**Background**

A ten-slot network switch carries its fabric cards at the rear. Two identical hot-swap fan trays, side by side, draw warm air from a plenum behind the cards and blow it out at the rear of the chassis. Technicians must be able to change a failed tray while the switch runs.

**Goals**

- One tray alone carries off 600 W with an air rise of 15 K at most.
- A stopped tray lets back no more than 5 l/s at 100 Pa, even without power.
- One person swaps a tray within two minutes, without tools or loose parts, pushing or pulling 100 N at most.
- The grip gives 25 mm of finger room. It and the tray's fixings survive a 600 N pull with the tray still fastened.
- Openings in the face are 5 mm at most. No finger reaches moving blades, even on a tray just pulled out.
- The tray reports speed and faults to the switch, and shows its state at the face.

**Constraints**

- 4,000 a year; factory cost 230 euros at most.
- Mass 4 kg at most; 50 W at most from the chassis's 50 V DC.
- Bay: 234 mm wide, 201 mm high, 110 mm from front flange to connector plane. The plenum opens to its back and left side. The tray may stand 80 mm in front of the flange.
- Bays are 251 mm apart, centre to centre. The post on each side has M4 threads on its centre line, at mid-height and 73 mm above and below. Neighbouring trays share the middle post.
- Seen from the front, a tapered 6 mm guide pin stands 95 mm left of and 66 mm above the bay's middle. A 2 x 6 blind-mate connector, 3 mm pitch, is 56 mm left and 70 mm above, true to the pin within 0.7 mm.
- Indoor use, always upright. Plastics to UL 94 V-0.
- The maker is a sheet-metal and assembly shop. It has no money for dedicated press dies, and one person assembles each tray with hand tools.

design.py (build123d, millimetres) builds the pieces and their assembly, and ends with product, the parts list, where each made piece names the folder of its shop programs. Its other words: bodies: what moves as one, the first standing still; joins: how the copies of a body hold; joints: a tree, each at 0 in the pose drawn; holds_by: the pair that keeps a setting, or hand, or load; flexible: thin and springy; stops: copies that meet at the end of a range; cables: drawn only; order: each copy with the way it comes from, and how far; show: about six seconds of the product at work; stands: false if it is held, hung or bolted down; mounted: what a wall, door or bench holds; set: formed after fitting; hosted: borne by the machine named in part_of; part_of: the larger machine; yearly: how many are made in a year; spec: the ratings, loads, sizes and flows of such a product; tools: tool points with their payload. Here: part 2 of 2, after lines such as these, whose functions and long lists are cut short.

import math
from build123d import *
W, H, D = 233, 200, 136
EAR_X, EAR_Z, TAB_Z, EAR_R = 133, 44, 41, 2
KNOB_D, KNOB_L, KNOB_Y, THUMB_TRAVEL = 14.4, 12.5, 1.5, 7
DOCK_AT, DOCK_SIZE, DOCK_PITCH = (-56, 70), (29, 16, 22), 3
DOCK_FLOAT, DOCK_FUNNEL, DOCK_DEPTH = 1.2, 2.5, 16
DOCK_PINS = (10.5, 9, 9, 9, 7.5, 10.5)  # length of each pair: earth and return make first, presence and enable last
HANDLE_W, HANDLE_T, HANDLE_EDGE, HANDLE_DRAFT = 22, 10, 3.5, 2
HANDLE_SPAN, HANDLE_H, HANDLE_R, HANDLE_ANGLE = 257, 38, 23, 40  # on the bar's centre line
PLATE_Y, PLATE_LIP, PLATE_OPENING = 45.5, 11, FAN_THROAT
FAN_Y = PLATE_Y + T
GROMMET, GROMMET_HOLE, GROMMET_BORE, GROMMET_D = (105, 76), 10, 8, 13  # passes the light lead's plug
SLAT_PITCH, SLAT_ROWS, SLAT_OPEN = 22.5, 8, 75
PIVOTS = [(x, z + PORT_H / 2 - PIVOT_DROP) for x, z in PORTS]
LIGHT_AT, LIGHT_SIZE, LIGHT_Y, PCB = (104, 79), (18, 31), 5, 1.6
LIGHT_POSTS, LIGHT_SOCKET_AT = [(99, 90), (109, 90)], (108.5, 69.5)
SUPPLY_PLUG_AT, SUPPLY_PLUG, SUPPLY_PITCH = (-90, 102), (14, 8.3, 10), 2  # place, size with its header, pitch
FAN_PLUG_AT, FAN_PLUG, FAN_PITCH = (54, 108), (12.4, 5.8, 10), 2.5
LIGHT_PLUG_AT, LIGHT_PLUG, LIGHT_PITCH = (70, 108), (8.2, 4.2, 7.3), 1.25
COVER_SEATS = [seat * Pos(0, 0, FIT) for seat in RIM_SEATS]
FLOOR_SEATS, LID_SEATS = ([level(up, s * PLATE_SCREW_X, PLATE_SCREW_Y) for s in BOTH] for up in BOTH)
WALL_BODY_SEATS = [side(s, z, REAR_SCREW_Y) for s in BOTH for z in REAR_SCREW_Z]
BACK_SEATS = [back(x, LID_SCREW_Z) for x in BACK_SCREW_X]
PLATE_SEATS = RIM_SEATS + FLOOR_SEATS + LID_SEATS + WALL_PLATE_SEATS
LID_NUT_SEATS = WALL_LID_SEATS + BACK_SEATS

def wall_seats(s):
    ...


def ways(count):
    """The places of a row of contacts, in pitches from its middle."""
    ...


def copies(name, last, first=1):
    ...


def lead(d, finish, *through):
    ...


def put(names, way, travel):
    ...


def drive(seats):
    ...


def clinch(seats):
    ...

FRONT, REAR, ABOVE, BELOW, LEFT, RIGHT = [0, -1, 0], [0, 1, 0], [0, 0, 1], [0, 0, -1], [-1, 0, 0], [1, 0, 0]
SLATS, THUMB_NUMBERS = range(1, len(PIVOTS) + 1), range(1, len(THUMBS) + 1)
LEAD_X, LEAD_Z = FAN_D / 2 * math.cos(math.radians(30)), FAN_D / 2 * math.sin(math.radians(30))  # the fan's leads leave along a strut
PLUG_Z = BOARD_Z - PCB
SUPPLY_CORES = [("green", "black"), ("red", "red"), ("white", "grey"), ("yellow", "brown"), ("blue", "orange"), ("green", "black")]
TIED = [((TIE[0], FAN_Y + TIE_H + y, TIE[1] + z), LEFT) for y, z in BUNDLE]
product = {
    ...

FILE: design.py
    "cables": [
        *(lead(1.5, f"{colour} plastic", ((LEAD_X, FAN_Y + 2, LEAD_Z + 1.6 * k), (1, 0.6, 0.4)), ((93 + 1.6 * k, 54, 62), ABOVE), tied,
               ((68 + 1.6 * k, 66, 74), REAR), ((60 + 1.6 * k, 98, 72), (-0.4, 1, 0)), ((FAN_PLUG_AT[0] + k * FAN_PITCH, FAN_PLUG_AT[1], PLUG_Z - FAN_PLUG[2]), ABOVE))
          for k, colour, tied in zip(ways(4), ("red", "black", "yellow", "blue"), TIED)),
        # The light lead has a plug at each end, and a loop behind the grommet that lets the cover stand off to be unplugged
        *(lead(1, f"{colour} plastic", ((LIGHT_SOCKET_AT[0], LIGHT_Y + PCB + LIGHT_PLUG[2], LIGHT_SOCKET_AT[1] + k * LIGHT_PITCH), REAR),
               *(((GROMMET[0], y, GROMMET[1] + k), REAR) for y in (PLATE_Y - 3, FAN_Y + 3)), ((100, 88, 76 + k), LEFT), ((91, 68, 76 + k), FRONT), tied,
               ((73 + k, 66, 77), REAR), ((71 + k, 98, 76), REAR), ((LIGHT_PLUG_AT[0] + k * LIGHT_PITCH, LIGHT_PLUG_AT[1], PLUG_Z - LIGHT_PLUG[2]), ABOVE))
          for k, colour, tied in zip(ways(4), ("green", "orange", "blue", "red"), TIED[4:])),
        # The supply lead's loose cores turn twice, and so leave the chassis connector free to float
        *(lead(1.3, f"{colour} plastic", ((DOCK_AT[0] + k * DOCK_PITCH, D - DOCK_SIZE[2], DOCK_AT[1] + row * DOCK_PITCH), FRONT),
               ((-78, SUPPLY_PLUG_AT[1] - k * SUPPLY_PITCH, 66 + row * SUPPLY_PITCH), LEFT),
               ((SUPPLY_PLUG_AT[0] + row * SUPPLY_PITCH, SUPPLY_PLUG_AT[1] - k * SUPPLY_PITCH, PLUG_Z - SUPPLY_PLUG[2]), ABOVE))
          for k, colours in zip(ways(len(DOCK_PINS)), SUPPLY_CORES) for row, colour in zip(ways(2), colours)),
    ],
    "order": [
        {"group": "fan unit", "steps": [
            {"put": ["Fan plate-1"]}, *clinch(PLATE_SEATS), put(copies("Fan nut", 4), FRONT, 10), put(copies("Shutter standoff", 6), REAR, 30),
            # The light lead is threaded through the grommet now, while both sides of the plate are open
            put(["Grommet-1", "Cable tie-1"], REAR, 8),
            put(["Fan housing-1", "Fan rotor-1"], REAR, 10), put(["Finger guard-1"], REAR, 10), put(copies("Fan screw", 4), REAR, 70),
            put(["Shutter gasket-1"], FRONT, 40), put(["Shutter frame-1"], FRONT, 40), put(copies("Slat", len(PIVOTS)), FRONT, 20), put(["Retainer-1"], FRONT, 15),
            put(copies("Shutter screw", 6), FRONT, 20)]},
        {"group": "controller", "steps": [
            {"put": ["Control board-1"]}, put(["Supply connector-1", "Fan connector-1", "Light connector-1"], BELOW, 10)]},
        {"group": "top", "steps": [
            {"put": ["Lid-1"]}, *clinch(LID_NUT_SEATS), put(copies("Board standoff", 4), ABOVE, 10), put(["Insulator-1"], BELOW, 15),
            put(["@controller"], BELOW, 15), put(copies("Board screw", 4), BELOW, 20)]},
        {"group": "lights", "steps": [{"put": ["Light board-1"]}, put(["Light connector-2"], REAR, 8), put(["Status LED-1", "ID LED-1"], FRONT, 8)]},
        {"group": "front", "steps": [
            {"put": ["Cover-1"]}, put(copies("Light standoff", 2), FRONT, 8),
            *(put([f"Ferrule-{k}", f"Thumb screw-{k}"], FRONT, 30) for k in THUMB_NUMBERS),
            put(["Handle-1"], FRONT, 10), put(copies("Backer", 2), REAR, 30), put(copies("Handle screw", 2), REAR, 40),
            put(["@lights"], REAR, 30), put(copies("Board screw", 6, 5), REAR, 30), put(["Label-1"], FRONT, 5)]},
        {"put": ["Body-1"]}, *clinch(WALL_BODY_SEATS), put(copies("Float standoff", 2), REAR, 10),
        put(["Chassis connector-1"], FRONT, 20), put(copies("Float washer", 2), FRONT, 25), put(copies("Float screw", 2), FRONT, 25),
        put(["@fan unit"], FRONT, 80), *drive(FLOOR_SEATS),
        put(["@top"], ABOVE, 25), *drive(LID_SEATS + BACK_SEATS),
        # The three leads are plugged into the control board, and the tie is closed, through the open sides
        put(["Left wall-1"], LEFT, 10), *drive(wall_seats(-1)),
        # The light lead is plugged in with the cover held off, and its slack drawn back from the open right side
        put(["@front"], FRONT, 20), *drive(COVER_SEATS),
        put(["Right wall-1"], RIGHT, 10), *drive(wall_seats(1)),
    ],
    "show": [
        {"move": {f"screw {k}": THUMB_TRAVEL / 0.7 * 360 for k in THUMB_NUMBERS}, "seconds": 1.2},
        {"light": True, "seconds": 0.4},
        {"move": {"fan": 720, **{f"slat {k}": SLAT_OPEN for k in SLATS}}, "seconds": 1.4},
        {"move": {"fan": 2880}, "seconds": 2, "steady": True},
        {"move": {"fan": 3240, **{f"slat {k}": 0 for k in SLATS}}, "seconds": 1.4},
    ],
    "spec": {
        "size": [2 * EAR_X, D + HANDLE_H + HANDLE_T / 2, H], "grams": 3500, "volts": 50, "watts": 42,
        "mates": [["Thumb screw-1", "M4"]],  # box, guide hole and chassis connector have the maker's own sizes
        "floats": {"Chassis connector-1": DOCK_FLOAT},
        "swap": {"pull": FRONT, "grip": "Handle-1", "release": "screw 1", "tools": False, "undo": copies("Thumb screw", 3)},  # all three release it
        "air": {"in": REAR, "watts": 600, "rise": 12},  # air also enters by the left wall
        "loads": [{"on": "Handle-1", "newtons": 750, "way": FRONT}, {"on": "Chassis connector-1", "newtons": 30, "way": FRONT}],
    },
}
